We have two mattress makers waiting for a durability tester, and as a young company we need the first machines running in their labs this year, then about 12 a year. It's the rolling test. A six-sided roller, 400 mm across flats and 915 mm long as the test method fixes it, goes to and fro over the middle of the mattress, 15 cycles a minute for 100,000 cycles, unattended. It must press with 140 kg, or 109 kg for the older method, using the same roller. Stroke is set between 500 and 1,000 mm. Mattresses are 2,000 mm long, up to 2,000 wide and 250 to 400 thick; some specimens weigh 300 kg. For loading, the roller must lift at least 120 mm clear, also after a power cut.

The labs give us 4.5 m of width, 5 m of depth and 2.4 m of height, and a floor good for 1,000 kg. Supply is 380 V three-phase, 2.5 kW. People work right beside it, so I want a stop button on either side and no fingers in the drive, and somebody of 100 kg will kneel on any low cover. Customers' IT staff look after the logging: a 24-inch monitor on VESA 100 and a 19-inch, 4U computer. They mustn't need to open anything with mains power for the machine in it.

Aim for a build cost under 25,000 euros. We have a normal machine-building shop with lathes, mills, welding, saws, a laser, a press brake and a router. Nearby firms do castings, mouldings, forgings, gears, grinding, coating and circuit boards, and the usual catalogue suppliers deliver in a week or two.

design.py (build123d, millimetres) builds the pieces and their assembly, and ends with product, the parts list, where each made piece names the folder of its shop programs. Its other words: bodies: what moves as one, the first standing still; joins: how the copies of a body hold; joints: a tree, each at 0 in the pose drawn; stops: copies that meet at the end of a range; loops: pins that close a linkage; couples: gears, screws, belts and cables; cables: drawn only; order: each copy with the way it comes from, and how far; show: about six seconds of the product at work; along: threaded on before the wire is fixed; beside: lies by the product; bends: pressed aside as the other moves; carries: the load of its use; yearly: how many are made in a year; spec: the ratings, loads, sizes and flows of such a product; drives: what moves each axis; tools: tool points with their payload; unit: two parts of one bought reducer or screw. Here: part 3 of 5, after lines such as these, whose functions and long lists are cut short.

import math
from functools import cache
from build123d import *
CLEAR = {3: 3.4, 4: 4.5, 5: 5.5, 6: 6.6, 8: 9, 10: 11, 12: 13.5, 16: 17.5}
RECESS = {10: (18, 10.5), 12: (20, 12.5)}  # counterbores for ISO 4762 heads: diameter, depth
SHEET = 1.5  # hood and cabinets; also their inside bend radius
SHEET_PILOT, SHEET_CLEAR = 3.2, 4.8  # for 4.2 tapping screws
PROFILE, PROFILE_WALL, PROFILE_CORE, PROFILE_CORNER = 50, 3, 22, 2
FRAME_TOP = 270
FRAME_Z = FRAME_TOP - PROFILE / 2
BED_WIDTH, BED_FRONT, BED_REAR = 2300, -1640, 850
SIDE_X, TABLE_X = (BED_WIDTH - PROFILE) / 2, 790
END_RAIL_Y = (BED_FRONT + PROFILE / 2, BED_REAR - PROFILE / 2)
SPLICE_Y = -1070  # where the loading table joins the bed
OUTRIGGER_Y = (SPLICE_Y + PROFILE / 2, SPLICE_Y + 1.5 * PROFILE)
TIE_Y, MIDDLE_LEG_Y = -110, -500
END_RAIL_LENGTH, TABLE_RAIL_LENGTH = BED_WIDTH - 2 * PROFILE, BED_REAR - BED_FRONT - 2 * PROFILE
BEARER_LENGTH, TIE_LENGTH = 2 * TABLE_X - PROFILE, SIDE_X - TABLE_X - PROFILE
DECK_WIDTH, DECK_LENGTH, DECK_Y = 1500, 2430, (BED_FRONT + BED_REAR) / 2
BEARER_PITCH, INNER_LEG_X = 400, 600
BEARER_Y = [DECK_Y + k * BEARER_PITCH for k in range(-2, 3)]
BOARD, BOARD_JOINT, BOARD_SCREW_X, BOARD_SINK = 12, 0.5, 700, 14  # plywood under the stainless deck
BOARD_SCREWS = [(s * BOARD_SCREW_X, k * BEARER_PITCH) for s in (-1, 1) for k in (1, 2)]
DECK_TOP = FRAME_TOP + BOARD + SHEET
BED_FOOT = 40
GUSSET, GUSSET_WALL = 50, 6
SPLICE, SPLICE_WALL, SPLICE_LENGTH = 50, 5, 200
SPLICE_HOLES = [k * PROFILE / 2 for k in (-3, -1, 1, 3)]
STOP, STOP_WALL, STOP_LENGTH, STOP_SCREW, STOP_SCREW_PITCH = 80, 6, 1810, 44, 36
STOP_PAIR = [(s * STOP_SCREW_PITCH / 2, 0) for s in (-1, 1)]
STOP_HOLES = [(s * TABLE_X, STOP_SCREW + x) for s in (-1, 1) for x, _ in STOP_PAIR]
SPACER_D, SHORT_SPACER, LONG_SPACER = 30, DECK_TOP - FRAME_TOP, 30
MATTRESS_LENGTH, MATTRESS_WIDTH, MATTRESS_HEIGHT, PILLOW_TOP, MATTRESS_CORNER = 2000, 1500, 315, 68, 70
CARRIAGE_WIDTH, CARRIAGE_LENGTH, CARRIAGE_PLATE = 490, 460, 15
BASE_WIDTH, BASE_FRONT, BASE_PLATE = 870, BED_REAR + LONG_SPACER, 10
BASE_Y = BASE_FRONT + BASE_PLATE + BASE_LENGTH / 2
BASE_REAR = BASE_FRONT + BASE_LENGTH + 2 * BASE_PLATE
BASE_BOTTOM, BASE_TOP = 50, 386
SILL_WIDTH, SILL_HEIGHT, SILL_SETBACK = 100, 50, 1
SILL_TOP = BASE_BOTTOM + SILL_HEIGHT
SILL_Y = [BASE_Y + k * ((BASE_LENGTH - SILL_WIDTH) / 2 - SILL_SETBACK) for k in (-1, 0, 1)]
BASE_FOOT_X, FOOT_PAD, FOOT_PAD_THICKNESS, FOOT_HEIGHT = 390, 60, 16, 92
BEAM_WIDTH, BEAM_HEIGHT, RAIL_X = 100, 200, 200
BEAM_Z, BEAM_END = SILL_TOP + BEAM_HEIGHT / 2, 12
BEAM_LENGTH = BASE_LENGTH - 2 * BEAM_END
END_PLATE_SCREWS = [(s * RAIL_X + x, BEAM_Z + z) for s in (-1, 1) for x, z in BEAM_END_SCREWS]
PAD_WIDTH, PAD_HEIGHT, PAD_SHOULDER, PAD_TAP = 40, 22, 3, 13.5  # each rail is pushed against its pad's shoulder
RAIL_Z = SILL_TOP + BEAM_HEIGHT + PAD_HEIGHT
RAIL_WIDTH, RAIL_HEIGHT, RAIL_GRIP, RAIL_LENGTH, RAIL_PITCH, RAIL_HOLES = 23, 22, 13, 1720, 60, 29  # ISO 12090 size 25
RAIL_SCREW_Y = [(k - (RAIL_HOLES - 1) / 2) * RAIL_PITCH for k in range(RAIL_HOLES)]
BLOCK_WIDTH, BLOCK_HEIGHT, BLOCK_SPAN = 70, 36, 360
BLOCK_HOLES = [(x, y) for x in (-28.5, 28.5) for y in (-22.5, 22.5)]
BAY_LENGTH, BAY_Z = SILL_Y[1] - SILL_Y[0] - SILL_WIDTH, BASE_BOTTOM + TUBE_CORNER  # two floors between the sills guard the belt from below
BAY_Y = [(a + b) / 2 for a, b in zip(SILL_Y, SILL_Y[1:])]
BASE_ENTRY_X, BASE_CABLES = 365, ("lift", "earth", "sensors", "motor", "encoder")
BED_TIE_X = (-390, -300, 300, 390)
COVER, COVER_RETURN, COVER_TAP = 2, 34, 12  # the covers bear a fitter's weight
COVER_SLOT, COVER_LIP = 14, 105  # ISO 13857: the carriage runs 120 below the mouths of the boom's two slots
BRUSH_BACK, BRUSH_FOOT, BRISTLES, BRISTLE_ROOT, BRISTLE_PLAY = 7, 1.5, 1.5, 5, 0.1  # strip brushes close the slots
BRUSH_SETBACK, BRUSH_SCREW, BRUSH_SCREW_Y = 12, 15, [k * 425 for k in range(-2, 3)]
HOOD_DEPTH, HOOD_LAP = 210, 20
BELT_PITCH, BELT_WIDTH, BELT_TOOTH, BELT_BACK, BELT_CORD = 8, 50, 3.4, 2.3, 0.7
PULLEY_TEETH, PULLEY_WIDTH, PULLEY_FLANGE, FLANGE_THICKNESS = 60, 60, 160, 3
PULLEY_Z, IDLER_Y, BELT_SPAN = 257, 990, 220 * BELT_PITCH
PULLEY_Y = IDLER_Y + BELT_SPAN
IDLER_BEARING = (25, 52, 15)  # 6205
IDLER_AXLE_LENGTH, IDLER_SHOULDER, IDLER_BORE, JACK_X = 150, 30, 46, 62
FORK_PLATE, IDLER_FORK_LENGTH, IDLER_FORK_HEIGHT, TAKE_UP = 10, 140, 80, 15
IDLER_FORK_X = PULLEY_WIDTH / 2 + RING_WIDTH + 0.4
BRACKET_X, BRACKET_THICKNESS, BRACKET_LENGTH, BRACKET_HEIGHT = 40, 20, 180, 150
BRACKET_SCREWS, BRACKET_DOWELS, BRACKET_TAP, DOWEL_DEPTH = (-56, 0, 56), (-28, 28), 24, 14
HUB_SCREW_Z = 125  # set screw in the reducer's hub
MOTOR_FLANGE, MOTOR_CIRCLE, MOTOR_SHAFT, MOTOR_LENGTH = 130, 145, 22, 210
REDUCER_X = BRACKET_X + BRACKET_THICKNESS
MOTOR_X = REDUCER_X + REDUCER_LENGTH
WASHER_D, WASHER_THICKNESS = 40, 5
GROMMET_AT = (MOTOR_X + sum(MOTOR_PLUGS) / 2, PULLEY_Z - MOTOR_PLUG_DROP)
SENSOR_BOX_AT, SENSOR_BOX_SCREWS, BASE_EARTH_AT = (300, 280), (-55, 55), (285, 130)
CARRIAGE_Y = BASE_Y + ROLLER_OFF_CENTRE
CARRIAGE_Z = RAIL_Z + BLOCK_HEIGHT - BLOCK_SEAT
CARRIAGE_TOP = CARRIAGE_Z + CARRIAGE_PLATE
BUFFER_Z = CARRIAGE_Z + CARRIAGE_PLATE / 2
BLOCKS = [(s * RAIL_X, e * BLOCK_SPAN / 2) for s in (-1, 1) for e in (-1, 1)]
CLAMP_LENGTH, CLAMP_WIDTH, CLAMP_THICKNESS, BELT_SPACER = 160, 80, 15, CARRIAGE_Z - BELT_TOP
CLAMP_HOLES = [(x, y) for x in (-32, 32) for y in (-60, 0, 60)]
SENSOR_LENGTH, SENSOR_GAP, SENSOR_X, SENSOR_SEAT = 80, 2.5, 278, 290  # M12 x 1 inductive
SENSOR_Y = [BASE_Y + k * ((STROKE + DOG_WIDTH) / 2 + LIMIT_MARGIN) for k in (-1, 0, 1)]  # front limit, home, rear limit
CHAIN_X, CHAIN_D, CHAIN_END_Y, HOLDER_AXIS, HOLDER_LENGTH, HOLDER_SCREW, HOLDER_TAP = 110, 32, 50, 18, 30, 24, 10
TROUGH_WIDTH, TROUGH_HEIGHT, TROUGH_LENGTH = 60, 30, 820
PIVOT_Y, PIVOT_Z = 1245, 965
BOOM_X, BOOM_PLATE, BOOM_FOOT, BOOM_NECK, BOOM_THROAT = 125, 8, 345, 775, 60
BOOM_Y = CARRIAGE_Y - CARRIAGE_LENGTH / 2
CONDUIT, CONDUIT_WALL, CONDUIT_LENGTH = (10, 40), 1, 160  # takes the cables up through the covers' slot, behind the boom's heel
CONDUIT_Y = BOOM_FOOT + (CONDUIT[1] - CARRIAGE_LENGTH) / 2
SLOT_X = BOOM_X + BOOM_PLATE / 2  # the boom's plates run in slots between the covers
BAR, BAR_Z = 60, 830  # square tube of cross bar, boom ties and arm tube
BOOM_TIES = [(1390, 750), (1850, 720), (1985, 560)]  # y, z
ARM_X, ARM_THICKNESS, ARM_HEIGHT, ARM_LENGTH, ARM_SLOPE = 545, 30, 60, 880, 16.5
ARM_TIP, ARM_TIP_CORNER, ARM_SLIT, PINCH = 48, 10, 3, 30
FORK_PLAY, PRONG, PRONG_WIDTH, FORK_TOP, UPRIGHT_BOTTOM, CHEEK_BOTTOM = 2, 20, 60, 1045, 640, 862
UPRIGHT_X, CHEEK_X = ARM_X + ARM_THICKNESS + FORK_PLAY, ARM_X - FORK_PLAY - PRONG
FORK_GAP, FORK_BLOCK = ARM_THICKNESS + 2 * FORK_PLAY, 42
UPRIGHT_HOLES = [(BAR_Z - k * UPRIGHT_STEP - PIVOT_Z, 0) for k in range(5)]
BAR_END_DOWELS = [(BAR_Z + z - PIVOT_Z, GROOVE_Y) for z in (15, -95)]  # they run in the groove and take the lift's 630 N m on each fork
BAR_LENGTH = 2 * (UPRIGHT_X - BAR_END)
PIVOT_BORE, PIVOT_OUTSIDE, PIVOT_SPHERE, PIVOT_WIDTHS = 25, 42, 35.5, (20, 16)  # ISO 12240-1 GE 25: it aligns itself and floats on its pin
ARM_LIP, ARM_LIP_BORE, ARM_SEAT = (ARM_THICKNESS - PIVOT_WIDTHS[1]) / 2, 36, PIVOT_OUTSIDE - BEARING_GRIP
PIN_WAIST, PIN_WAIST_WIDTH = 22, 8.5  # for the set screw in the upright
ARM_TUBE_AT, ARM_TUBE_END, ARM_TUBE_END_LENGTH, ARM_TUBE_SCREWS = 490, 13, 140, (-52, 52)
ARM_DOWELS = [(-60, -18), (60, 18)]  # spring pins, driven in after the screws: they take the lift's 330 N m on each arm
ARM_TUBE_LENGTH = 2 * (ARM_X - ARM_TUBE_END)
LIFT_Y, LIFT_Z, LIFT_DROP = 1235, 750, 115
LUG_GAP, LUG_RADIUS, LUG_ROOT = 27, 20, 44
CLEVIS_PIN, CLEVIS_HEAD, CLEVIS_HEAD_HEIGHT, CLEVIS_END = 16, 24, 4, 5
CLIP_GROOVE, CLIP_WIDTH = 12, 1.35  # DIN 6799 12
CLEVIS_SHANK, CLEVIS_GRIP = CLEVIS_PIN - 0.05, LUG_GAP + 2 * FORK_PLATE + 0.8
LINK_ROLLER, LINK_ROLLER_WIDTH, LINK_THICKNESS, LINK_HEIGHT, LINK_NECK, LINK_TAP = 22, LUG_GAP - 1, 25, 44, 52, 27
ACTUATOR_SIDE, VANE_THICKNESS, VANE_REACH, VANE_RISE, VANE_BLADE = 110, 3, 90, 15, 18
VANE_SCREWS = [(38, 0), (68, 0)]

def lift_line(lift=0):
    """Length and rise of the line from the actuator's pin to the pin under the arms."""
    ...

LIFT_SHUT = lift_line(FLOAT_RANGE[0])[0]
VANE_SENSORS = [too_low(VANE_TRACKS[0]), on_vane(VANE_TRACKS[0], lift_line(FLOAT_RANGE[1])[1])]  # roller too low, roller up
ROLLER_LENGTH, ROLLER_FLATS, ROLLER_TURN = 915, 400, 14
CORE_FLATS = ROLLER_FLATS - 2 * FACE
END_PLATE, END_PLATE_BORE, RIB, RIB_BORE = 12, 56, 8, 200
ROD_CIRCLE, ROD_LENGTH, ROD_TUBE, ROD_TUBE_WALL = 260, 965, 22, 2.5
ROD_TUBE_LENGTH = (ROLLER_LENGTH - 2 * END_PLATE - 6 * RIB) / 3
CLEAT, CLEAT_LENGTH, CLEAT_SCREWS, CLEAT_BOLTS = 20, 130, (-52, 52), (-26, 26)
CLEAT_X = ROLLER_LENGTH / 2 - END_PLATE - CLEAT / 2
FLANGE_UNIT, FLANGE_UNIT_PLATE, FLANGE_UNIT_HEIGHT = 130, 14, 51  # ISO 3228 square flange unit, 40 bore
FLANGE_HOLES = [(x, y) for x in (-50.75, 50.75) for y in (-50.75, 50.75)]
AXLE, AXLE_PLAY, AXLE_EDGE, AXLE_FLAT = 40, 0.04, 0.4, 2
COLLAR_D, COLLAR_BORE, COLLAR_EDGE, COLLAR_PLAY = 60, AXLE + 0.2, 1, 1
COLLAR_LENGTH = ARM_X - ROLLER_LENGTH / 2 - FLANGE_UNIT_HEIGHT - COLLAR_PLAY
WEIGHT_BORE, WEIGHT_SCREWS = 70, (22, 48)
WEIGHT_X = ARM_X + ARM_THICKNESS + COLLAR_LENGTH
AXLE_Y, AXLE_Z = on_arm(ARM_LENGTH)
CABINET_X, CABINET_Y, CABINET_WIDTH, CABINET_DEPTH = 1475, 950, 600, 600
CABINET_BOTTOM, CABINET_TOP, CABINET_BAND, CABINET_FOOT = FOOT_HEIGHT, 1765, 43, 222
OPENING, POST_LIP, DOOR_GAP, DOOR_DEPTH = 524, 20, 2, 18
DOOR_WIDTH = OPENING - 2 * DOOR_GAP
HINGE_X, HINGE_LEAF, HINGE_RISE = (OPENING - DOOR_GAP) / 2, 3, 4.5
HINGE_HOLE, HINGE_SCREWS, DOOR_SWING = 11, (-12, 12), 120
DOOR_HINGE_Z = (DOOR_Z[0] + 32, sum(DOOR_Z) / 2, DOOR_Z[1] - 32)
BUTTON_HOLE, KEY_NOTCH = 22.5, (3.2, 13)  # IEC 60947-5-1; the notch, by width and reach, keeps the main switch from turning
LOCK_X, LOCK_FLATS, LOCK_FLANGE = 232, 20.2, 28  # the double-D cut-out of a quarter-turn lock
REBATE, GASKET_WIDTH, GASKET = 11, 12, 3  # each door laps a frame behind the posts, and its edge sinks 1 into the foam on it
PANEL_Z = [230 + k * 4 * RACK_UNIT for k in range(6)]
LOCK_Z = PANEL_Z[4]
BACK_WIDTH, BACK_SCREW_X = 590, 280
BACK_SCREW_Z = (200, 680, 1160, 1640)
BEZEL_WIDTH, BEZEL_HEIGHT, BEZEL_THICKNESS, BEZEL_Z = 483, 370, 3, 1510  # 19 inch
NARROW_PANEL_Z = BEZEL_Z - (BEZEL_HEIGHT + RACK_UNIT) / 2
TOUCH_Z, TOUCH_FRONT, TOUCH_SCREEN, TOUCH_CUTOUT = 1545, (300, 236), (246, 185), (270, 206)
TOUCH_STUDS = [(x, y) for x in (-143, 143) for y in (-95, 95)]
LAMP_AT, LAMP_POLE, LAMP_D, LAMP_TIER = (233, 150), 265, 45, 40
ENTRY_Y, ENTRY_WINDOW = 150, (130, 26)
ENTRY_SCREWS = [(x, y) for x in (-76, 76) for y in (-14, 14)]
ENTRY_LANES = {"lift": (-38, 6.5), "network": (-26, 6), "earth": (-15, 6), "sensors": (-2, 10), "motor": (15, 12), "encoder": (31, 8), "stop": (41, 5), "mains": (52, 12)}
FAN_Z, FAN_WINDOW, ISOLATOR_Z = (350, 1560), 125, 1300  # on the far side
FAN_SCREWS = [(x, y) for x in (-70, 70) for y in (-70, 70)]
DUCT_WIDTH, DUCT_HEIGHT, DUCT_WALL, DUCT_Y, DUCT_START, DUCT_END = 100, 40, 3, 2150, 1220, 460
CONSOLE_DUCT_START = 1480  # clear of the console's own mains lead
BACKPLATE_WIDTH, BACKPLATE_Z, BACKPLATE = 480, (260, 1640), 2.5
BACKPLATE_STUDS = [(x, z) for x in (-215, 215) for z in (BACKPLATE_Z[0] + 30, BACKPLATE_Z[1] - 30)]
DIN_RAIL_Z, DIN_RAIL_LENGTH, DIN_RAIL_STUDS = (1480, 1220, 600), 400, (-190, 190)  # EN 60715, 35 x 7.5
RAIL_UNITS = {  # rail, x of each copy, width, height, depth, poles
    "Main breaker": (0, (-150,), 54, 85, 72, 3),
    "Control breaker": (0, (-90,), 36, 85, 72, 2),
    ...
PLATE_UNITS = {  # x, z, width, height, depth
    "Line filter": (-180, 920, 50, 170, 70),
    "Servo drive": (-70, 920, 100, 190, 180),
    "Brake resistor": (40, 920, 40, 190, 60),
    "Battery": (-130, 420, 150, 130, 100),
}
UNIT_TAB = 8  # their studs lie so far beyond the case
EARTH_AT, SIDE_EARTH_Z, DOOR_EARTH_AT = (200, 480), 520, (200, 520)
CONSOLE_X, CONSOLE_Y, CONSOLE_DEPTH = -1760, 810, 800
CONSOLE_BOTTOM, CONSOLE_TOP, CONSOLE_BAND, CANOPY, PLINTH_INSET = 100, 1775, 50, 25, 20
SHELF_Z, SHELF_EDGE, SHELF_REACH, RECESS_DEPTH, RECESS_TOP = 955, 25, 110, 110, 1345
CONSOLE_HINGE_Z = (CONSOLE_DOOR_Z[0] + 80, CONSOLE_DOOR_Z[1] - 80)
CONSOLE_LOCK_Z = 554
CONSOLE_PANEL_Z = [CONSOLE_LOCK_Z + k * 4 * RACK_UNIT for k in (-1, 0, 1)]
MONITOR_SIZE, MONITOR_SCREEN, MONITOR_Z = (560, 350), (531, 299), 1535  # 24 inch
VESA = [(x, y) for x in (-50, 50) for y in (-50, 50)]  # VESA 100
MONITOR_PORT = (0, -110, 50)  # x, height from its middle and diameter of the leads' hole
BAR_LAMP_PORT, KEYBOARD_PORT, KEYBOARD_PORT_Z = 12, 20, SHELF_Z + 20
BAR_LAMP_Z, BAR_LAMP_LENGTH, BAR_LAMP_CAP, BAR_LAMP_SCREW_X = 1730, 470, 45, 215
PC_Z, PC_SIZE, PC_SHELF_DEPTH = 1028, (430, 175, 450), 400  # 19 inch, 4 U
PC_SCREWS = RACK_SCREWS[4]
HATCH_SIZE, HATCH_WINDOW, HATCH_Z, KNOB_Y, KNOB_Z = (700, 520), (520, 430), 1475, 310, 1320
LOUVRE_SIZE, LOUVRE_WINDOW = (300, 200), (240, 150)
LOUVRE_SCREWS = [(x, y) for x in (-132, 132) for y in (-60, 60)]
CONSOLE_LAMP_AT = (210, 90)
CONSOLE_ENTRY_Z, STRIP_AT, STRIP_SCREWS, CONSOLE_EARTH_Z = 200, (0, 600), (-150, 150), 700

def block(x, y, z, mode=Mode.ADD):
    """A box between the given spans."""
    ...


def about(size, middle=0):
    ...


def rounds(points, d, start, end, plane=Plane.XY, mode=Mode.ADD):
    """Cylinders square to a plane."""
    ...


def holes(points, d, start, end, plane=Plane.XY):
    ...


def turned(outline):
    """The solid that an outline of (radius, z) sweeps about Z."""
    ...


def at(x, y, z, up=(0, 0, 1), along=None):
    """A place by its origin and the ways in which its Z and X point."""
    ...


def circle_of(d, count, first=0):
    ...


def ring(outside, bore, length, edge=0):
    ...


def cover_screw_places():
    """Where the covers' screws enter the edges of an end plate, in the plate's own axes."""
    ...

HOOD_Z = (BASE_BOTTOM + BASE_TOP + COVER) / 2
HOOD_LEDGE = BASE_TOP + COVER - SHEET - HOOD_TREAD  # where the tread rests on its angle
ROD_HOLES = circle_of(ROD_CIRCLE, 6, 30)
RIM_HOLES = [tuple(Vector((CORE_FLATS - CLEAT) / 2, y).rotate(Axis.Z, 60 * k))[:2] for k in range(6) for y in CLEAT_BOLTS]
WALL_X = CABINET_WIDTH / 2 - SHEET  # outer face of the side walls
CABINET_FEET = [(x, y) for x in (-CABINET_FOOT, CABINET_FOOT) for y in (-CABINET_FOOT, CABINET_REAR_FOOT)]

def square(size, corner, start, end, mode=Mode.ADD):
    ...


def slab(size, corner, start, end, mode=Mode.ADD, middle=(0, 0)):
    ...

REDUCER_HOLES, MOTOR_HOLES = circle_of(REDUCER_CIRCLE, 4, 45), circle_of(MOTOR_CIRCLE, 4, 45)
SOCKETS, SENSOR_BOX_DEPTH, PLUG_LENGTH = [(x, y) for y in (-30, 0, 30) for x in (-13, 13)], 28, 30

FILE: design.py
HOLDER_HEIGHT = 2 * HOLDER_AXIS + 2


@cache
def make_chain_holder():
    with BuildPart() as part:
        slab((2 * HOLDER_SCREW + 16, HOLDER_LENGTH), 4, 0, HOLDER_HEIGHT)
        holes([(0, HOLDER_AXIS)], CHAIN_D + 0.5, *about(HOLDER_LENGTH), Plane.XZ)
        holes([(s * HOLDER_SCREW, 0) for s in (-1, 1)], CLEAR[4], 0, HOLDER_HEIGHT)
    return part.part


LUG_END = (24, 0, 4)


@cache
def make_earth_lug():
    with BuildPart() as part:
        rounds([(0, 0)], 12, 0, 1)
        block((0, 14), about(7), (0, 1))
        rounds([(0, LUG_END[2])], 7.5, 11, LUG_END[0], Plane.YZ)
        holes([(0, 0)], 6.4, 0, 1)
    return part.part


ROD_SHOULDER = LIFT_SHUT - LINK_NECK - 8
ACTUATOR_LEAD = (24, 0, 75)


@cache
def make_actuator():
    with BuildPart() as part:
        rounds([(0, 0)], 34, *about(LUG_GAP - 1))
        block((0, 30), about(34), about(LUG_GAP - 1))
        with BuildSketch(Plane.YZ.offset(ACTUATOR_LEAD[0])):
            with Locations((0, (ACTUATOR_SIDE - 38) / 2)):
                RectangleRounded(72, ACTUATOR_SIDE + 38, 22)
        extrude(amount=61)
        rounds([(0, 0)], 54, 80, ROD_SHOULDER - 9, Plane.YZ)
        rounds([(0, 73)], 66, 80, 235, Plane.YZ)
        holes([(0, 0)], 32.1, 100, ROD_SHOULDER, Plane.YZ)
        holes([(0, 0)], CLEVIS_PIN + 0.05, *about(LUG_GAP))
        holes(VANE_SCREWS, 5, ACTUATOR_SIDE - 10, ACTUATOR_SIDE)
    return part.part


@cache
def make_actuator_rod():
    with BuildPart() as part:
        rounds([(0, 0)], 32, 100, ROD_SHOULDER, Plane.YZ)
        rounds([(0, 0)], 16, ROD_SHOULDER, ROD_SHOULDER + 31, Plane.YZ)
    return part.part


@cache
def make_pivot_inner_ring():
    with BuildPart() as part:
        Sphere(PIVOT_SPHERE / 2)
        Cylinder(PIVOT_OUTSIDE / 2, PIVOT_WIDTHS[0], mode=Mode.INTERSECT)
        holes([(0, 0)], PIVOT_BORE, *about(PIVOT_WIDTHS[0]))
    return part.part


@cache
def make_pivot_outer_ring():
    with BuildPart() as part:
        Cylinder(PIVOT_OUTSIDE / 2, PIVOT_WIDTHS[1])
        Sphere(PIVOT_SPHERE / 2 + 0.03, mode=Mode.SUBTRACT)
    return part.part


RING_SCREW_Z, INNER_RING = FLANGE_UNIT_HEIGHT - 7, 53


@cache
def make_flange_housing():
    with BuildPart() as part:
        square(FLANGE_UNIT, 14, 0, FLANGE_UNIT_PLATE)
        add(turned([(0, 0), (52, 0), (52, FLANGE_UNIT_PLATE), (47, 32), (43, 36), (0, 36)]))
        holes([(0, 0)], INNER_RING + 0.1, 0, 36)
        holes([(0, 0)], 61, 11.5, 30.5)
        holes(FLANGE_HOLES, 14, 0, FLANGE_UNIT_PLATE)
    return part.part


@cache
def make_flange_ring():
    with BuildPart() as part:
        rounds([(0, 0)], INNER_RING, 2, FLANGE_UNIT_HEIGHT)
        rounds([(0, 0)], 60, 12, 30)
        holes([(0, 0)], AXLE, 0, FLANGE_UNIT_HEIGHT)
        holes([(0, RING_SCREW_Z)], 8, -INNER_RING, 0, Plane.YZ)
    return part.part


@cache
def make_mattress():
    """The roller sinks about 110 into it; it is drawn without that dent"""
    seam = MATTRESS_HEIGHT - PILLOW_TOP
    with BuildPart() as part:
        # Body, piping, pillow top, piping and quilted crown: how far each stands out, its span and its edge
        for out, start, end, edge in ((0, 0, seam + 5, 15), (4, seam - 5, seam + 5, 4.5), (-2, seam - 10, MATTRESS_HEIGHT - 4, 14),
                                      (4, MATTRESS_HEIGHT - 20, MATTRESS_HEIGHT - 10, 4.5), (-25, seam, MATTRESS_HEIGHT + 6, 30)):
            with BuildPart(mode=Mode.PRIVATE) as layer:
                slab((MATTRESS_LENGTH + 2 * out, MATTRESS_WIDTH + 2 * out), MATTRESS_CORNER + out, start, end)
                fillet(layer.edges().filter_by(Plane.XY), edge)
            add(layer.part)
    return part.part


# ================================================================ Bought units of the cabinets
def hinge_leaf(side, knuckles):
    with BuildPart() as part:
        block(sorted((side * (HINGE_RISE + 0.3), side * 17)), (HINGE_RISE - HINGE_LEAF, HINGE_RISE), about(40))
        for span in knuckles:
            block(sorted((0, side * 6)), (HINGE_RISE - HINGE_LEAF, HINGE_RISE - 0.2), span)
            rounds([(0, 0)], 2 * HINGE_RISE - 0.4, *span)
        holes([(side * HINGE_HOLE, z) for z in HINGE_SCREWS], 4.5, -HINGE_RISE, 0, Plane.XZ)
        rounds([(0, 0)], 4 if side > 0 else 4.1, *about(40), mode=Mode.ADD if side > 0 else Mode.SUBTRACT)
    return part.part


@cache
def make_hinge_leaf():
    """Its nose stops the door."""
    nose = [tuple(Vector(-reach, HINGE_RISE).rotate(Axis.Z, DOOR_SWING))[:2] for reach in (5, 10)]
    with BuildPart() as part:
        add(hinge_leaf(1, [(-20, -10), (10, 20)]))
        block((5, 17), (HINGE_RISE - HINGE_LEAF, HINGE_RISE), (19, 26))
        with BuildSketch(Plane.XY.offset(20.5)):
            Polygon(*nose, (12, 2), (5, 2), align=None)
        extrude(amount=5.5)
    return part.part


@cache
def make_hinge_flap():
    return hinge_leaf(-1, [(-9.9, 9.9)])


@cache
def make_gasket(span):
    inside = (DOOR_WIDTH - 2 * REBATE + 1, span[1] - span[0] - 2 * REBATE + 1)
    with BuildPart() as part:
        slab([size + 2 * GASKET_WIDTH for size in inside], 1, 0, GASKET, middle=(0, sum(span) / 2))
        slab(inside, 4, 0, GASKET, Mode.SUBTRACT, (0, sum(span) / 2))
    return part.part


CAM_DEPTH, CAM, CAM_SQUARE = POST_LIP + SHEET, 3, 8  # the cam turns behind the rebate
CAM_RAMP = (6, 1.8)  # width and depth: it draws the door into its gasket


@cache
def make_lock():
    with BuildPart() as part:
        rounds([(0, 0)], 22, 0.2 - CAM_DEPTH, 0)
        block(about(LOCK_FLATS - 0.2), about(LOCK_FLANGE), (-CAM_DEPTH, 0), Mode.INTERSECT)
        rounds([(0, 0)], LOCK_FLANGE, 0, 4)
        holes([(0, 0)], 12.1, -CAM_DEPTH, 0)
        holes([(0, 0)], 16.1, 0, 4)
    return part.part


@cache
def make_lock_barrel():
    with BuildPart() as part:
        rounds([(0, 0)], 16, 0, 4)
        rounds([(0, 0)], 12, -CAM_DEPTH, 0)
        block(about(CAM_SQUARE), about(CAM_SQUARE), (0.2 - CAM_DEPTH - CAM, -CAM_DEPTH))
        block(about(3), about(9), (0, 4), Mode.SUBTRACT)
        holes([(0, 0)], 5, -CAM_DEPTH - CAM, 8 - CAM_DEPTH)
    return part.part


@cache
def make_lock_cam():
    with BuildPart() as part:
        with BuildSketch(Plane.XY.offset(-CAM_DEPTH - CAM)):
            SlotCenterPoint((16, 0), (32, 0), 20)
        extrude(amount=CAM)
        top = part.faces().sort_by(Axis.Z)[-1]
        chamfer(top.edges(), *CAM_RAMP, reference=top)
        rounds([(0, 0)], 18, -CAM_DEPTH - CAM, -CAM_DEPTH)
        block(about(CAM_SQUARE + 0.05), about(CAM_SQUARE + 0.05), (-CAM_DEPTH - CAM, -CAM_DEPTH), Mode.SUBTRACT)
    return part.part


STEM, CONTACT_DEPTH = 14, 50


def on_stem(head):
    return turned([(0, head[0][1]), *head, (11, 0), (11, -STEM), (0, -STEM)])


@cache
def make_push_button():
    return on_stem([(11, 11), (11, 9), (14, 9), (15, 7), (15, 0)])


@cache
def make_stop_button():
    return on_stem([(10, 34), (18, 31), (20, 27), (20, 22), (11, 20), (11, 10), (15, 9), (15, 0)])


@cache
def make_contact_block(width=30, height=40, depth=CONTACT_DEPTH):
    with BuildPart() as part:
        rounds([(0, 0)], 30, -8, 0)
        slab((width, height), 3, -depth, -8)
        holes([(0, 0)], 22, -STEM - 1, 0)
    return part.part


@cache
def make_isolator_handle():
    with BuildPart() as part:
        add(on_stem([(24, 14), (26, 0)]))
        square(64, 6, 0, 5)
        slab((12, 56), 4, 5, 32)
        block(about(KEY_NOTCH[0] - 0.2), (0, KEY_NOTCH[1] - 0.2), (0.1 - SHEET, 0))
    return part.part


@cache
def make_lamp_stalk():
    r = LAMP_D / 2
    return on_stem([(r, LAMP_POLE), (r, LAMP_POLE - 28), (9, LAMP_POLE - 45), (9, 30), (14, 26), (14, 6), (25, 4), (25, 0)])


@cache
def make_lamp_tier():
    return ring(LAMP_D, LAMP_D - 10, LAMP_TIER, 1)


@cache
def make_lamp_cap():
    return turned([(0, 8), (LAMP_D / 2 - 5, 8), (LAMP_D / 2, 4), (LAMP_D / 2, 0), (0, 0)])


TOUCH_DEPTH, TOUCH_RISE, GLASS = 50, 6, 2


@cache
def make_touch_panel():
    with BuildPart() as part:
        slab(TOUCH_FRONT, 6, 0, TOUCH_RISE)
        slab((TOUCH_CUTOUT[0] - 2, TOUCH_CUTOUT[1] - 2), 4, -TOUCH_DEPTH, 0)
        rounds(TOUCH_STUDS, 4, -12, 0)
        slab(TOUCH_SCREEN, 1, TOUCH_RISE - GLASS, TOUCH_RISE, Mode.SUBTRACT)
    return part.part


@cache
def make_screen(size):
    with BuildPart() as part:
        slab(size, 1, -GLASS, 0)
    return part.part


@cache
def make_filter(depth):
    """A louvred filter; the deep one has the fan behind it."""
    with BuildPart() as part:
        square(FAN_WINDOW + 31, 8, 0, 3)
        square(FAN_WINDOW - 2, 4, -depth, 12)
        for k in range(-4, 5):
            block(about(106), about(6, 12 * k), (-4, 12), Mode.SUBTRACT)
        holes([(0, 0)], 112, -depth, -2)
        holes(FAN_SCREWS, SHEET_CLEAR, 0, 3)
    return part.part


@cache
def make_cable_entry(cables=tuple(ENTRY_LANES)):
    with BuildPart() as part:
        slab((ENTRY_WINDOW[0] + 40, 44), 4, 0, 3)
        slab((ENTRY_WINDOW[0] + 6, 30), 4, 0, 16)
        for x, d in map(ENTRY_LANES.get, cables):
            holes([(x, 0)], d + 0.2, 0, 16)
        holes(ENTRY_SCREWS, SHEET_CLEAR, 0, 3)
    return part.part


@cache
def make_din_rail():
    with BuildPart() as part:
        with BuildSketch(Plane.YZ):
            side = [(13.5, 0), (13.5, 6.5), (17.5, 6.5), (17.5, 7.5), (12.5, 7.5), (12.5, 1)]
            Polygon(*side, *[(-y, z) for y, z in side[::-1]], align=None)
        extrude(amount=DIN_RAIL_LENGTH / 2, both=True)
        holes([(x, 0) for x in DIN_RAIL_STUDS], SHEET_CLEAR, 0, 1)
    return part.part


@cache
def make_rail_unit(name):
    """A case that clips over the rail, with a row of terminals above and below its nose."""
    width, height, depth, poles = RAIL_UNITS[name][2:]
    shoulder, terminals = 0.72 * depth, [((k - (poles - 1) / 2) * width / poles, s * (height / 2 - 7)) for k in range(poles) for s in (-1, 1)]
    with BuildPart() as part:
        block(about(width), about(height), (3, shoulder))
        block(about(width), about(height - 30), (shoulder, depth))
        block(about(width), about(35), (6.5, 7.5), Mode.SUBTRACT)
        block(about(width), about(33.6), (3, 6.5), Mode.SUBTRACT)
        holes(terminals, 5.5, shoulder - 4, shoulder)
        if "breaker" in name:
            block(about(width - 8), (2, 10), (depth, depth + 9))
    return part.part


@cache
def make_plate_unit(name):
    width, height, depth = PLATE_UNITS[name][2:]
    with BuildPart() as part:
        block(about(width), about(height), (0, depth))
        block(about(width), about(height + 4 * UNIT_TAB), (0, 2))
        holes([(0, s * (height / 2 + UNIT_TAB)) for s in (-1, 1)], SHEET_CLEAR, 0, 2)
        if name == "Servo drive":  # cooling fins, display and sockets
            for k in range(4):
                block(about(5, width / 2 - 6 - 9 * k), about(height), (70, depth), Mode.SUBTRACT)
            block((-40, 0), (55, 80), (depth - 2, depth), Mode.SUBTRACT)
            block((-42, -28), (-80, 30), (depth, depth + 12))
            block((-16, -2), (-50, 10), (depth, depth + 8))
    return part.part


@cache
def make_plug(d, length):
    with BuildPart() as part:
        add(turned([(0, 0), (d / 4, 0), (d / 2, length / 3), (d / 2, length), (d / 2 - 3, length), (d / 2 - 3, 0.75 * length), (0, 0.75 * length)]))
        rounds(circle_of(d / 2, 5 if d > 50 else 2), 5, 0.75 * length, length)
    return part.part


MONITOR_HUB, MONITOR_DEPTH, LEAD_RECESS = 10, 32, 3


@cache
def make_monitor():
    with BuildPart() as part:
        slab((220, 290), 15, 0, MONITOR_HUB)
        slab(MONITOR_SIZE, 6, MONITOR_HUB, MONITOR_DEPTH)
        slab(MONITOR_SCREEN, 1, MONITOR_DEPTH - GLASS, MONITOR_DEPTH, Mode.SUBTRACT)
        holes(VESA, 4, 0, 10)
        holes([MONITOR_PORT[:2]], MONITOR_PORT[2] + 10, 0, LEAD_RECESS)
    return part.part


@cache
def make_bar_lamp():
    with BuildPart() as part:
        block(about(BAR_LAMP_LENGTH), about(32), (0, 30))
        fillet(part.edges().filter_by(Axis.X).group_by(Axis.Z)[-1], 10)
        holes([(s * BAR_LAMP_SCREW_X, 0) for s in (-1, 1)], 4, 0, 10)
        holes([(0, 0)], BAR_LAMP_PORT + 10, 0, LEAD_RECESS)
    return part.part


@cache
def make_bar_lamp_cap():
    with BuildPart() as part:
        slab((BAR_LAMP_CAP, 36), 3, 0, 33)
    return part.part


@cache
def make_computer():
    width, height, depth = PC_SIZE
    with BuildPart() as part:
        block(about(width), about(height), (-depth, 0))
        slab((BEZEL_WIDTH, height), 2, 0, 3)
        slab((width, height - 6), 6, 3, 16)
        for k in range(9):
            block((-195, -30), about(6, 14 * (k - 4)), (11, 16), Mode.SUBTRACT)
        for y in (-45, 0, 45):
            block((20, 170), about(40, y), (14, 16), Mode.SUBTRACT)
        holes(PC_SCREWS, SHEET_CLEAR, 0, 3)
    return part.part


@cache
def make_keyboard():
    with BuildPart() as part:
        slab((420, 135), 6, 0, 18)
        with Locations((0, 0, 21)), GridLocations(20, 23, 20, 5):
            Box(16, 18, 6)
    return part.part


@cache
def make_mouse():
    with BuildPart() as part:
        slab((60, 105), 28, 0, 32)
        fillet(part.edges().group_by(Axis.Z)[-1], 22)
    return part.part


@cache
def make_louvre_frame():
    with BuildPart() as part:
        slab(LOUVRE_SIZE, 45, 0, 3)
        slab((LOUVRE_WINDOW[0] + 10, LOUVRE_SIZE[1] - 8), 40, 3, 14)
        slab((LOUVRE_WINDOW[0] - 4, LOUVRE_WINDOW[1] - 4), 6, -40, 0)
        slab((LOUVRE_WINDOW[0] - 16, LOUVRE_SIZE[1] - 36), 28, 3, 14, Mode.SUBTRACT)
        holes([(0, 0)], 130, -40, 3)
        holes(LOUVRE_SCREWS, SHEET_CLEAR, 0, 3)
    return part.part


@cache
def make_louvre_grille():
    with BuildPart() as part:
        slab((LOUVRE_WINDOW[0] - 16, LOUVRE_SIZE[1] - 36), 28, 3, 12)
        for y in (-48, 48):
            slab((170, 36), 16, 3, 12, Mode.SUBTRACT, (0, y))
        for y in (-12, 0, 12):
            slab((180, 5), 2, 3, 12, Mode.SUBTRACT, (0, y))
    return part.part


@cache
def make_knob():
    return turned([(0, 14), (12, 14), (14, 12), (14, 5), (8, 3), (8, 0), (3, 0), (3, -10), (0, -10)])


@cache
def make_socket_strip():
    with BuildPart() as part:
        slab((2 * STRIP_SCREWS[1] + 20, 50), 4, 0, 2)
        slab((2 * STRIP_SCREWS[1] - 20, 50), 4, 0, 42)
        rounds([(x, 0) for x in (-80, 0, 80)], 36, 42, 72)
        holes([(x, 0) for x in STRIP_SCREWS], SHEET_CLEAR, 0, 2)
    return part.part


# ================================================================ Where each copy stands
SIDES = (1, -1)  # right, left
UP, DOWN, FRONT, BACK, RIGHT, LEFT = (0, 0, 1), (0, 0, -1), (0, -1, 0), (0, 1, 0), (1, 0, 0), (-1, 0, 0)
FLIP = Rot(180, 0, 0)


def slanted(y, z, rise):
    """Axes at a pivot: X points forward and rises by an angle, Z points to the right."""
    return at(0, y, z, RIGHT, (0, -math.cos(math.radians(rise)), math.sin(math.radians(rise))))


def pair(frame, offset, points=((0, 0),), turn=Location()):
    """Places on the right and then on the left of a frame, with Z pointing outward."""
    return [frame * flip * Pos(u, v, offset) * turn for flip in (Location(), FLIP) for u, v in points]


def spots(frame, points, z=0, turn=Location()):
    return [frame * Pos(u, v, z) * turn for u, v in points]


def on_each(frames, points=((0, 0),), z=0, turn=Location()):
    return [place for frame in frames for place in spots(frame, points, z, turn)]


FORKS = at(0, PIVOT_Y, PIVOT_Z, RIGHT, UP)
ARMS = slanted(PIVOT_Y, PIVOT_Z, -ARM_SLOPE)
HUB = ARMS * Pos(ARM_LENGTH, 0, 0)
DRUM = slanted(AXLE_Y, AXLE_Z, ROLLER_TURN + 30)
LIFT = slanted(LIFT_Y, LIFT_Z, lift_line()[1])
LIFT_EYE, ARM_EYE = slanted(LIFT_Y, LIFT_Z, 0), ARMS * Pos(ARM_TUBE_AT, LIFT_DROP, 0) * Rot(0, 0, 90)
DRIVE, IDLER = at(0, PULLEY_Y, PULLEY_Z, RIGHT), at(0, IDLER_Y, PULLEY_Z, RIGHT)
CARRIAGE = Pos(0, CARRIAGE_Y, CARRIAGE_Z)
FRONT_WALL, REAR_WALL = at(0, BASE_FRONT + BASE_PLATE, 0, FRONT), at(0, BASE_REAR, 0, FRONT)
FACES = [DRUM * Rot(0, 0, 60 * k) * at(CORE_FLATS / 2, 0, 0, RIGHT, UP) for k in range(6)]
RIB_X = (ROD_TUBE_LENGTH + 3 * RIB) / 2
BRACKET_MIDDLE = BRACKET_X + BRACKET_THICKNESS / 2
RAIL_UNDER = FRAME_TOP - PROFILE

CORNER_LEGS = [(s * SIDE_X, y) for y in (END_RAIL_Y[0], MIDDLE_LEG_Y) for s in SIDES]
INNER_LEGS = [(s * INNER_LEG_X, y) for y in (BEARER_Y[1], BEARER_Y[3]) for s in SIDES]
WIDE_LEGS = [(s, y, way) for y, way in ((OUTRIGGER_Y[0], 1), (END_RAIL_Y[1], -1)) for s in SIDES]
BED_FEET = CORNER_LEGS + INNER_LEGS + [(s * SIDE_X, y) for s, y, _ in WIDE_LEGS]
GUSSETS = [  # x, y of the leg, the way in which the gusset points, and the way of the slot above it
    *[(x, y, 1, BACK) for x, y in CORNER_LEGS],
    *[(s * SIDE_X, y, way, BACK) for s, y, way in WIDE_LEGS],
    *[(s * (SIDE_X - PROFILE), OUTRIGGER_Y[0], 1, RIGHT) for s in SIDES],
]
GUSSET_TOPS = [at(x, y + way * (PROFILE + GUSSET) / 2, RAIL_UNDER, DOWN, slot) for x, y, way, slot in GUSSETS]
GUSSET_BACKS = [at(x, y + way * PROFILE / 2, RAIL_UNDER - GUSSET / 2, (0, way, 0), UP) for x, y, way, _ in GUSSETS]
STOP_NUTS = [at(s * TABLE_X, -MATTRESS_WIDTH / 2 - STOP_SCREW, FRAME_TOP, UP, BACK) for s in SIDES]
REAR_STOP_NUTS = [at(x, MATTRESS_WIDTH / 2 + y, FRAME_TOP, UP, BACK) for x, y in STOP_HOLES[::2]]

STOP_POSTS = on_each(STOP_NUTS, STOP_PAIR) + REAR_STOP_NUTS
DECK_BOARDS = [Pos(0, DECK_Y, FRAME_TOP) * Rot(0, 0, turn) for turn in (0, 180)]
BASE_FEET = [(s * BASE_FOOT_X, y) for y in SILL_Y for s in SIDES]
HOLDERS = [Pos(CHAIN_X, BASE_Y, SILL_TOP), CARRIAGE * Pos(CHAIN_X, CHAIN_END_Y, 0) * FLIP]
BASE_ENTRY = at(BASE_ENTRY_X, DUCT_Y, BAY_Z + SHEET, UP, BACK)
BRUSH_LIPS = [(s * (SLOT_X + e * (COVER_SLOT / 2 + BRUSH_SETBACK)), -s * e) for s in SIDES for e in SIDES]  # x, and the way into the slot
BRUSHES = [at(x, BASE_Y, BASE_TOP + COVER_LIP, UP, (way, 0, 0)) for x, way in BRUSH_LIPS]
BRISTLE_PLACES = [at(x, BASE_Y, BASE_TOP + COVER_LIP + BRUSH_BACK / 2, (0, 0, way), (way, 0, 0)) for x, way in BRUSH_LIPS]
COLLARS = pair(HUB, ARM_X - COLLAR_LENGTH - COLLAR_PLAY / 2) + pair(HUB, ARM_X + ARM_THICKNESS)
INSERTS = on_each(FACES, [(s * CLEAT_X, y) for s in SIDES for y in CLEAT_SCREWS])
SEAT = PROFILE_CORE / 2  # a central screw's head bears on the profile's core

CABINET, CONSOLE = Pos(CABINET_X, CABINET_Y, 0), Pos(CONSOLE_X, CONSOLE_Y, 0)
CABINET_FACE, CONSOLE_FACE = SHEET - CABINET_DEPTH / 2, SHEET - CONSOLE_DEPTH / 2
DOOR, CONSOLE_FRONT = CABINET * at(0, CABINET_FACE, 0, FRONT), CONSOLE * at(0, CONSOLE_FACE, 0, FRONT)
CABINET_BACK, CONSOLE_BACK = CABINET * at(0, CABINET_DEPTH / 2, 0, FRONT), CONSOLE * at(0, CONSOLE_DEPTH / 2, 0, FRONT)
PLATE = CABINET_BACK * Pos(0, 0, SHEET + SHORT_SPACER + BACKPLATE)
FAR_WALL = CABINET * at(WALL_X, 0, 0, RIGHT)
KEY_PANEL = CONSOLE * at(0, RECESS_DEPTH - CONSOLE_DEPTH / 2, 0, FRONT)
HATCHES = [CONSOLE * at(s * WALL_X, 0, HATCH_Z, (s, 0, 0), (0, s, 0)) for s in SIDES]
HINGES = [CABINET * Pos(HINGE_X, CABINET_FACE - HINGE_RISE, z) for z in DOOR_HINGE_Z]
CONSOLE_HINGES = [CONSOLE * Pos(-HINGE_X, CONSOLE_FACE - HINGE_RISE, z) * Rot(0, 180, 0) for z in CONSOLE_HINGE_Z]
LOCK_PANELS = [DOOR * Pos(0, LOCK_Z) * Rot(0, 0, 180), CONSOLE_FRONT * Pos(0, CONSOLE_LOCK_Z)]
LOCKS = on_each(LOCK_PANELS, [(LOCK_X, 0)])
PANELS, CONSOLE_PANELS = spots(DOOR, [(0, z) for z in PANEL_Z]), spots(CONSOLE_FRONT, [(0, z) for z in CONSOLE_PANEL_Z])
NARROW_PANEL = DOOR * Pos(0, NARROW_PANEL_Z)
LAMPS = [CABINET * Pos(*LAMP_AT, CABINET_TOP), CONSOLE * Pos(*CONSOLE_LAMP_AT, CONSOLE_TOP)]
ENTRIES = [CABINET * Pos(0, ENTRY_Y, CABINET_BOTTOM + SHEET), CONSOLE_BACK * Pos(0, CONSOLE_ENTRY_Z, SHEET)]
TOUCH, MONITOR = DOOR * Pos(0, TOUCH_Z, BEZEL_THICKNESS), CONSOLE_FRONT * Pos(0, MONITOR_Z)
PC = KEY_PANEL * Pos(0, PC_Z + PC_SIZE[1] / 2)
EARTHS = [  # on the inner faces of the cabinet's door, the console's door, two walls, the backplate and the drive base
    DOOR * Pos(*DOOR_EARTH_AT, -SHEET) * FLIP * Rot(0, 0, -90),
    CONSOLE_FRONT * Pos(-DOOR_EARTH_AT[0], DOOR_EARTH_AT[1], -SHEET) * FLIP * Rot(0, 0, -90),
    CABINET * at(WALL_X - SHEET, 0, SIDE_EARTH_Z, LEFT, UP),
    CONSOLE * at(SHEET - WALL_X, 0, CONSOLE_EARTH_Z, RIGHT, UP),
    PLATE * Pos(*EARTH_AT) * Rot(0, 0, -90),
    REAR_WALL * Pos(*BASE_EARTH_AT, BASE_PLATE),
]
PLUGS = [at(1640, 1700, 32, BACK), at(-1950, 1600, 18, BACK)]  # they lie behind the cabinets


def hinge_screws(hinges, side):
    return [hinge * at(side * HINGE_HOLE, HINGE_RISE - HINGE_LEAF, z, FRONT) for hinge in hinges for z in HINGE_SCREWS]


def back_screws(back):
    return spots(back, [(s * BACK_SCREW_X, z) for s in SIDES for z in BACK_SCREW_Z], 0, FLIP)


AT = {
    # Bed
    "Side rail": [at(s * SIDE_X, SPLICE_Y, FRAME_Z, BACK) for s in SIDES],
    "Table side": [at(s * SIDE_X, BED_FRONT, FRAME_Z, BACK) for s in SIDES],
    "End rail": [at(-END_RAIL_LENGTH / 2, y, FRAME_Z, RIGHT, DOWN) for y in END_RAIL_Y],
    "Table rail": [at(s * TABLE_X, BED_FRONT + PROFILE, FRAME_Z, BACK, LEFT) for s in SIDES],
    "Bearer": [at(-BEARER_LENGTH / 2, y, FRAME_Z, RIGHT) for y in BEARER_Y],
    "Tie": [at(s * (TABLE_X + PROFILE / 2), TIE_Y, FRAME_Z, (s, 0, 0), (0, -s, 0)) for s in SIDES],
    "Outrigger": [at(s * (TABLE_X + PROFILE / 2), SPLICE_Y + PROFILE, FRAME_Z, (s, 0, 0), (0, -s, 0)) for s in SIDES],
    "Leg": [Pos(x, y, BED_FOOT) for x, y in CORNER_LEGS + INNER_LEGS],
    "Wide leg": [at(s * (SIDE_X - PROFILE / 2), y, BED_FOOT, UP, (way, 0, 0)) for s, y, way in WIDE_LEGS],
    "Splice": [at(s * (BED_WIDTH / 2 + SPLICE_WALL), SPLICE_Y, FRAME_TOP + SPLICE_WALL, (0, -s, 0), (-s, 0, 0)) for s in SIDES],
    "Bearer screw": [at(s * (TABLE_X + SEAT), y, FRAME_Z, (s, 0, 0)) for s in SIDES for y in BEARER_Y],
    "Tie screw": [at(s * (TABLE_X - SEAT), y, FRAME_Z, (-s, 0, 0)) for s in SIDES for y in (*OUTRIGGER_Y, TIE_Y)],
    "End rail screw": [at(s * TABLE_X, y + e * SEAT, FRAME_Z, (0, e, 0)) for y, e in zip(END_RAIL_Y, (-1, 1)) for s in SIDES],
    "Side rail screw": [at(s * (SIDE_X + SEAT), y, FRAME_Z, (s, 0, 0)) for s in SIDES for y in (*END_RAIL_Y, TIE_Y)],
    "Leg screw": [Pos(x, y, FRAME_Z + SEAT) for x, y in INNER_LEGS],
    "Outrigger screw": [at(s * (BED_WIDTH / 2 + SPLICE_WALL), y, FRAME_Z, (s, 0, 0)) for s in SIDES for y in OUTRIGGER_Y],
    "Splice screw": [at(s * (BED_WIDTH / 2 + SPLICE_WALL), SPLICE_Y + y, FRAME_Z, (s, 0, 0)) for s in SIDES for y in SPLICE_HOLES[:2]],
    "Splice plate": [at(s * END_RAIL_LENGTH / 2, SPLICE_Y - PROFILE, FRAME_Z, (-s, 0, 0)) for s in SIDES],
    "Gusset": [at(x, y + way * PROFILE / 2, RAIL_UNDER, UP, (0, way, 0)) for x, y, way, _ in GUSSETS],
    "Rail T-nut": GUSSET_TOPS,
    "Leg T-nut": GUSSET_BACKS,
    "Gusset screw": on_each(GUSSET_TOPS + GUSSET_BACKS, z=GUSSET_WALL),
    "Bed foot": [Pos(x, y, 0) for x, y in BED_FEET],
    "Bed foot nut": [Pos(x, y, BED_FOOT - 5) for x, y in BED_FEET],
    "End cap": [at(s * SIDE_X, y, FRAME_Z, way) for y, way in ((BED_FRONT, FRONT), (BED_REAR, BACK)) for s in SIDES],
    "Deck board": DECK_BOARDS,
    "Deck T-nut": on_each(DECK_BOARDS, BOARD_SCREWS),
    "Deck screw": on_each(DECK_BOARDS, BOARD_SCREWS, BOARD - 0.28),
    "Deck sheet": [Pos(0, DECK_Y, FRAME_TOP + BOARD)],
    "Mattress stop": [at(0, e * MATTRESS_WIDTH / 2, DECK_TOP, (e, 0, 0), (0, e, 0)) for e in (-1, 1)],
    "Stop T-nut": STOP_NUTS,
    "Rear stop T-nut": REAR_STOP_NUTS,
    "Stop screw": on_each(STOP_POSTS, z=SHORT_SPACER + STOP_WALL),
    "Short spacer": STOP_POSTS + spots(CABINET_BACK, BACKPLATE_STUDS, SHEET),
    "Mattress": [Pos(0, 0, DECK_TOP)],
    # Drive base
    "Sill": [at(0, y, BASE_BOTTOM + SILL_HEIGHT / 2, RIGHT) for y in SILL_Y],
    "Beam": [at(s * RAIL_X, BASE_Y, BEAM_Z, BACK, LEFT) for s in SIDES],
    "Beam end": [at(s * RAIL_X, BASE_Y + e * BEAM_LENGTH / 2, BEAM_Z, (0, e, 0)) for e in (-1, 1) for s in SIDES],
    "Rail pad": [at(s * RAIL_X, BASE_Y, RAIL_Z - PAD_HEIGHT, UP, BACK) for s in SIDES],
    "Front plate": [FRONT_WALL],
    "Rear plate": [REAR_WALL],
    "End plate screw": spots(FRONT_WALL, END_PLATE_SCREWS, BASE_PLATE) + spots(REAR_WALL, END_PLATE_SCREWS, 0, FLIP),
    "Foot pad": [Pos(x, y, BASE_BOTTOM - FOOT_PAD_THICKNESS) for x, y in BASE_FEET] + spots(CABINET, CABINET_FEET, CABINET_BOTTOM - FOOT_PAD_THICKNESS),
    "Foot nut": [Pos(x, y, BASE_BOTTOM - FOOT_PAD_THICKNESS - 8) for x, y in BASE_FEET] + spots(CABINET, CABINET_FEET, CABINET_BOTTOM - FOOT_PAD_THICKNESS - 8),
    "Base foot": [at(x, y, 0, UP, (math.copysign(1, -x), 0, 0)) for x, y in BASE_FEET],
    "Front floor": [Pos(0, BAY_Y[0], BAY_Z)],
    "Rear floor": [Pos(0, BAY_Y[1], BAY_Z)],
    "Base entry": [BASE_ENTRY],
    "Idler fork": pair(at(0, BASE_FRONT + BASE_PLATE, PULLEY_Z, RIGHT), IDLER_FORK_X),
    "Sensor angle": [at(RAIL_X + BEAM_WIDTH / 2, y, SENSOR_SEAT, BACK) for y in SENSOR_Y],
    "Chain trough": [Pos(CHAIN_X, BASE_Y - HOLDER_LENGTH / 2 - 10 - TROUGH_LENGTH / 2, SILL_TOP)],
    "Guide rail": [Pos(s * RAIL_X, BASE_Y, RAIL_Z) for s in SIDES],
    "Guide block": [Pos(s * RAIL_X, CARRIAGE_Y + e * BLOCK_SPAN / 2, RAIL_Z) for s in SIDES for e in (-1, 1)],
    "Rail screw": [Pos(s * RAIL_X, BASE_Y + y, RAIL_Z + RAIL_GRIP) for s in SIDES for y in RAIL_SCREW_Y],
    "Buffer": [FRONT_WALL * Pos(0, BUFFER_Z) * FLIP, REAR_WALL * Pos(0, BUFFER_Z, BASE_PLATE)],
    "Long spacer": [at(x, BED_REAR, FRAME_Z, BACK) for x in BED_TIE_X],
    "Base T-nut": [at(x, BED_REAR, FRAME_Z, BACK) for x in BED_TIE_X],
    "Base screw": [at(x, BASE_FRONT + BASE_PLATE, FRAME_Z, BACK) for x in BED_TIE_X],
    "Idler": [IDLER],
    "Idler axle": [IDLER],
    "Idler outer ring": pair(IDLER, PULLEY_WIDTH / 2 - IDLER_BEARING[2]),
    "Idler inner ring": pair(IDLER, PULLEY_WIDTH / 2 - IDLER_BEARING[2]),
    "Bearing ring": pair(IDLER, PULLEY_WIDTH / 2),
    "Jack bolt": [at(s * JACK_X, BASE_FRONT, PULLEY_Z, FRONT) for s in SIDES],
    "Jack nut": [at(s * JACK_X, BASE_FRONT + BASE_PLATE, PULLEY_Z, BACK) for s in SIDES],
    "Motor bracket": [DRIVE * Pos(0, 0, BRACKET_X)],
    "Bracket dowel": spots(REAR_WALL, [(BRACKET_MIDDLE, PULLEY_Z + z) for z in BRACKET_DOWELS], -DOWEL_DEPTH),
    "Bracket screw": spots(REAR_WALL, [(BRACKET_MIDDLE, PULLEY_Z + z) for z in BRACKET_SCREWS], BASE_PLATE),
    "Reducer": [DRIVE * Pos(0, 0, REDUCER_X)],
    "Reducer output": [DRIVE * Pos(0, 0, REDUCER_X)],
    "Reducer input": [DRIVE * Pos(0, 0, REDUCER_X)],
    "Hub screw": [DRIVE * at(0, MOTOR_SHAFT / 2 + 10, REDUCER_X + HUB_SCREW_Z, BACK)],
    "Reducer screw": spots(DRIVE, REDUCER_HOLES, BRACKET_X, FLIP),
    "Servo motor": [DRIVE * Pos(0, 0, MOTOR_X)],
    "Servo rotor": [DRIVE * Pos(0, 0, MOTOR_X)],
    "Motor screw": spots(DRIVE, MOTOR_HOLES, MOTOR_X + 12),
    "Drive pulley": [DRIVE],
    "Pulley key": [DRIVE],
    "End washer": [DRIVE * FLIP * Pos(0, 0, PULLEY_WIDTH / 2)],
    "End screw": [DRIVE * FLIP * Pos(0, 0, PULLEY_WIDTH / 2 + WASHER_THICKNESS)],
    "Belt": [DRIVE],
    "Grommet": [REAR_WALL * Pos(*GROMMET_AT, BASE_PLATE)],
    "Stroke sensor": [Pos(SENSOR_X, y, CARRIAGE_Z - SENSOR_GAP) for y in SENSOR_Y],
    "Sensor nut": [Pos(SENSOR_X, y, SENSOR_SEAT) for y in SENSOR_Y] + [at(BOOM_X + BOOM_PLATE, y, z, RIGHT) for y, z in VANE_SENSORS],
    "Sensor box": [REAR_WALL * Pos(*SENSOR_BOX_AT, BASE_PLATE)],
    "Sensor box screw": spots(REAR_WALL * Pos(*SENSOR_BOX_AT), [(0, y) for y in SENSOR_BOX_SCREWS], BASE_PLATE + SENSOR_BOX_DEPTH),
    "Earth screw": [EARTHS[5] * Pos(0, 0, 1)],
    "Chain holder": HOLDERS,
    "Holder screw": on_each(HOLDERS, [(s * HOLDER_SCREW, 0) for s in SIDES], HOLDER_HEIGHT),
    "Side cover": [Pos(0, BASE_Y, 0) * Rot(0, 0, turn) for turn in (0, 180)],
    "Middle cover": [Pos(0, BASE_Y, 0)],
    "Brush holder": BRUSHES,
    "Right brush": BRISTLE_PLACES[:2],
    "Left brush": BRISTLE_PLACES[2:],
    "Brush screw": on_each(BRUSHES, [(-BRUSH_SCREW, y) for y in BRUSH_SCREW_Y], BRUSH_FOOT),
    "Hood": [at(0, BASE_REAR + HOOD_DEPTH, HOOD_Z, FRONT)],
    "Hood tread": [Pos(0, BASE_REAR, HOOD_LEDGE)],
    "Hood angle": [at(0, BASE_REAR, HOOD_LEDGE, RIGHT, DOWN)],
    "Cover screw": [
        *[wall * place * Pos(0, 0, COVER) for wall in (FRONT_WALL, REAR_WALL) for place in cover_screw_places()[:6]],
        *[wall * place * Pos(0, 0, grip) for wall, grip in ((FRONT_WALL, COVER), (REAR_WALL, COVER + SHEET)) for place in cover_screw_places()[6:]],
    ],
    "Cabinet duct": [at(CABINET_X, DUCT_START, DUCT_HEIGHT, BACK)],
    "Machine duct": [at(DUCT_END, DUCT_Y, DUCT_HEIGHT, RIGHT, FRONT)],
    "Console duct": [at(CONSOLE_X, CONSOLE_DUCT_START, DUCT_HEIGHT, BACK)],
    "Aisle duct": [at(-DUCT_END, DUCT_Y, DUCT_HEIGHT, LEFT, BACK)],
    # Carriage
    "Carriage plate": [CARRIAGE],
    "Block screw": on_each(spots(CARRIAGE, BLOCKS), BLOCK_HOLES, CARRIAGE_PLATE),
    "Belt spacer": [CARRIAGE * Pos(0, 0, -BELT_SPACER)],
    "Belt clamp": [CARRIAGE * Pos(0, 0, -BELT_SPACER - BELT_BACK)],
    "Clamp screw": spots(CARRIAGE, CLAMP_HOLES, CARRIAGE_PLATE),
    "Boom plate": [at(x, BOOM_Y, CARRIAGE_TOP, RIGHT) for x in (BOOM_X, -BOOM_X - BOOM_PLATE)],
    "Cable conduit": [CARRIAGE * Pos(SLOT_X, CONDUIT_Y, 0)],
    "Conduit grommet": [CARRIAGE * Pos(SLOT_X, CONDUIT_Y, CONDUIT_LENGTH), CARRIAGE * Pos(SLOT_X, CONDUIT_Y, 0) * FLIP],
    "Boom tie": [at(0, y, z, RIGHT) for y, z in BOOM_TIES],
    "Boom lug": pair(LIFT_EYE, LUG_GAP / 2),
    "Cross bar": [at(0, PIVOT_Y, BAR_Z, RIGHT)],
    "Bar end": pair(FORKS, BAR_LENGTH / 2),
    "Fork dowel": pair(FORKS, BAR_LENGTH / 2, BAR_END_DOWELS),
    "Upright": pair(FORKS, UPRIGHT_X),
    "Upright screw": pair(FORKS, UPRIGHT_X + PRONG - RECESS[12][1], UPRIGHT_HOLES[:3]),
    "Fork block": pair(FORKS, CHEEK_X + PRONG, [(CHEEK_BOTTOM + FORK_BLOCK / 2 - PIVOT_Z, 0)]),
    "Cheek": pair(FORKS, CHEEK_X),
    "Pivot pin": pair(FORKS, UPRIGHT_X + PRONG),
    "Pin screw": [place * at(0, PIN_WAIST / 2 + 16, 0, BACK) for place in pair(FORKS, UPRIGHT_X + PRONG / 2)],
    "Pivot inner ring": pair(FORKS, ARM_X + ARM_THICKNESS / 2),
    "Pivot outer ring": pair(FORKS, ARM_X + ARM_THICKNESS / 2),
    "Thrust ring": pair(FORKS, ARM_X + ARM_THICKNESS - ARM_LIP),
    "Vane sensor": [at(ACTUATOR_SIDE + VANE_THICKNESS + SENSOR_GAP, y, z, LEFT) for y, z in VANE_SENSORS],
    # Lift
    "Actuator": [LIFT],
    "Actuator rod": [LIFT],
    "Link nut": [LIFT * at(ROD_SHOULDER, 0, 0, RIGHT)],
    "Slotted link": [LIFT * Pos(LIFT_SHUT, 0, 0)],
    "Link roller": [ARM_EYE * Pos(0, 0, -LINK_ROLLER_WIDTH / 2)],
    "Clevis pin": on_each([LIFT_EYE, ARM_EYE], z=LUG_GAP / 2 + FORK_PLATE),
    "Clevis clip": on_each([LIFT_EYE, ARM_EYE], z=LUG_GAP / 2 + FORK_PLATE - CLEVIS_GRIP - CLIP_WIDTH + 0.02, turn=Rot(0, 0, -90)),
    "Vane": [LIFT * Pos(0, 0, ACTUATOR_SIDE)],
    "Vane screw": spots(LIFT, VANE_SCREWS, ACTUATOR_SIDE + VANE_THICKNESS),
    # Arms
    "Arm": pair(ARMS, ARM_X),
    "Arm tube": [ARMS * Pos(ARM_TUBE_AT, 0, 0)],
    "Arm tube end": pair(ARMS, ARM_TUBE_LENGTH / 2, [(ARM_TUBE_AT, 0)]),
    "Arm dowel": pair(ARMS * Pos(ARM_TUBE_AT, 0, 0), ARM_X - ARM_TUBE_END, ARM_DOWELS),
    "Arm lug": pair(ARM_EYE, LUG_GAP / 2),
    "Arm screw": pair(ARMS, ARM_X + ARM_THICKNESS - RECESS[12][1], [(ARM_TUBE_AT + x, 0) for x in ARM_TUBE_SCREWS]),
    "Pinch screw": [HUB * at(PINCH, -ARM_HEIGHT / 2, s * (ARM_X + ARM_THICKNESS / 2), FRONT) for s in SIDES],
    "Pinch nut": [HUB * at(PINCH, ARM_HEIGHT / 2, s * (ARM_X + ARM_THICKNESS / 2), BACK) for s in SIDES],
    "Axle": [HUB],
    "Collar": COLLARS,
    "Collar screw": [place * at((AXLE_PLAY - AXLE) / 2 - 10, 0, COLLAR_LENGTH / 2, LEFT) for place in COLLARS],
    "End weight": pair(HUB, WEIGHT_X),
    "Weight screw": [place * at(AXLE_FLAT - AXLE / 2 - 30, 0, z, LEFT) for place in pair(HUB, WEIGHT_X) for z in WEIGHT_SCREWS],
    "Flange ring": pair(HUB, ROLLER_LENGTH / 2),
    "Ring screw": [place * at((AXLE_PLAY - AXLE) / 2 - 8, 0, RING_SCREW_Z, LEFT) for place in pair(HUB, ROLLER_LENGTH / 2)],
    # Roller
    "Roller face": FACES,
    "Cleat": on_each(FACES, [(s * CLEAT_X, 0) for s in SIDES]),
    "Face insert": INSERTS,
    "Face washer": on_each(INSERTS, z=-CLEAT, turn=FLIP),
    "Face screw": on_each(INSERTS, z=-CLEAT - 1.6, turn=FLIP),
    "Rim screw": pair(DRUM, ROLLER_LENGTH / 2, RIM_HOLES),
    "Roller end": pair(DRUM, ROLLER_LENGTH / 2 - END_PLATE),
    "Roller rib": pair(DRUM, RIB_X - RIB / 2),
    "Ballast disc": pair(DRUM, RIB_X - 1.5 * RIB) + pair(DRUM, RIB_X + RIB / 2),
    "Rod tube": spots(DRUM, ROD_HOLES, -ROD_TUBE_LENGTH / 2) + pair(DRUM, RIB_X + 1.5 * RIB, ROD_HOLES),
    "Tie rod": spots(DRUM, ROD_HOLES, ROD_LENGTH / 2),
    "Rod washer": pair(DRUM, ROLLER_LENGTH / 2, ROD_HOLES),
    "Rod nut": pair(DRUM, ROLLER_LENGTH / 2 + 3, ROD_HOLES),
    "Flange housing": pair(DRUM, ROLLER_LENGTH / 2),
    "Flange washer": pair(DRUM, ROLLER_LENGTH / 2 + FLANGE_UNIT_PLATE, FLANGE_HOLES),
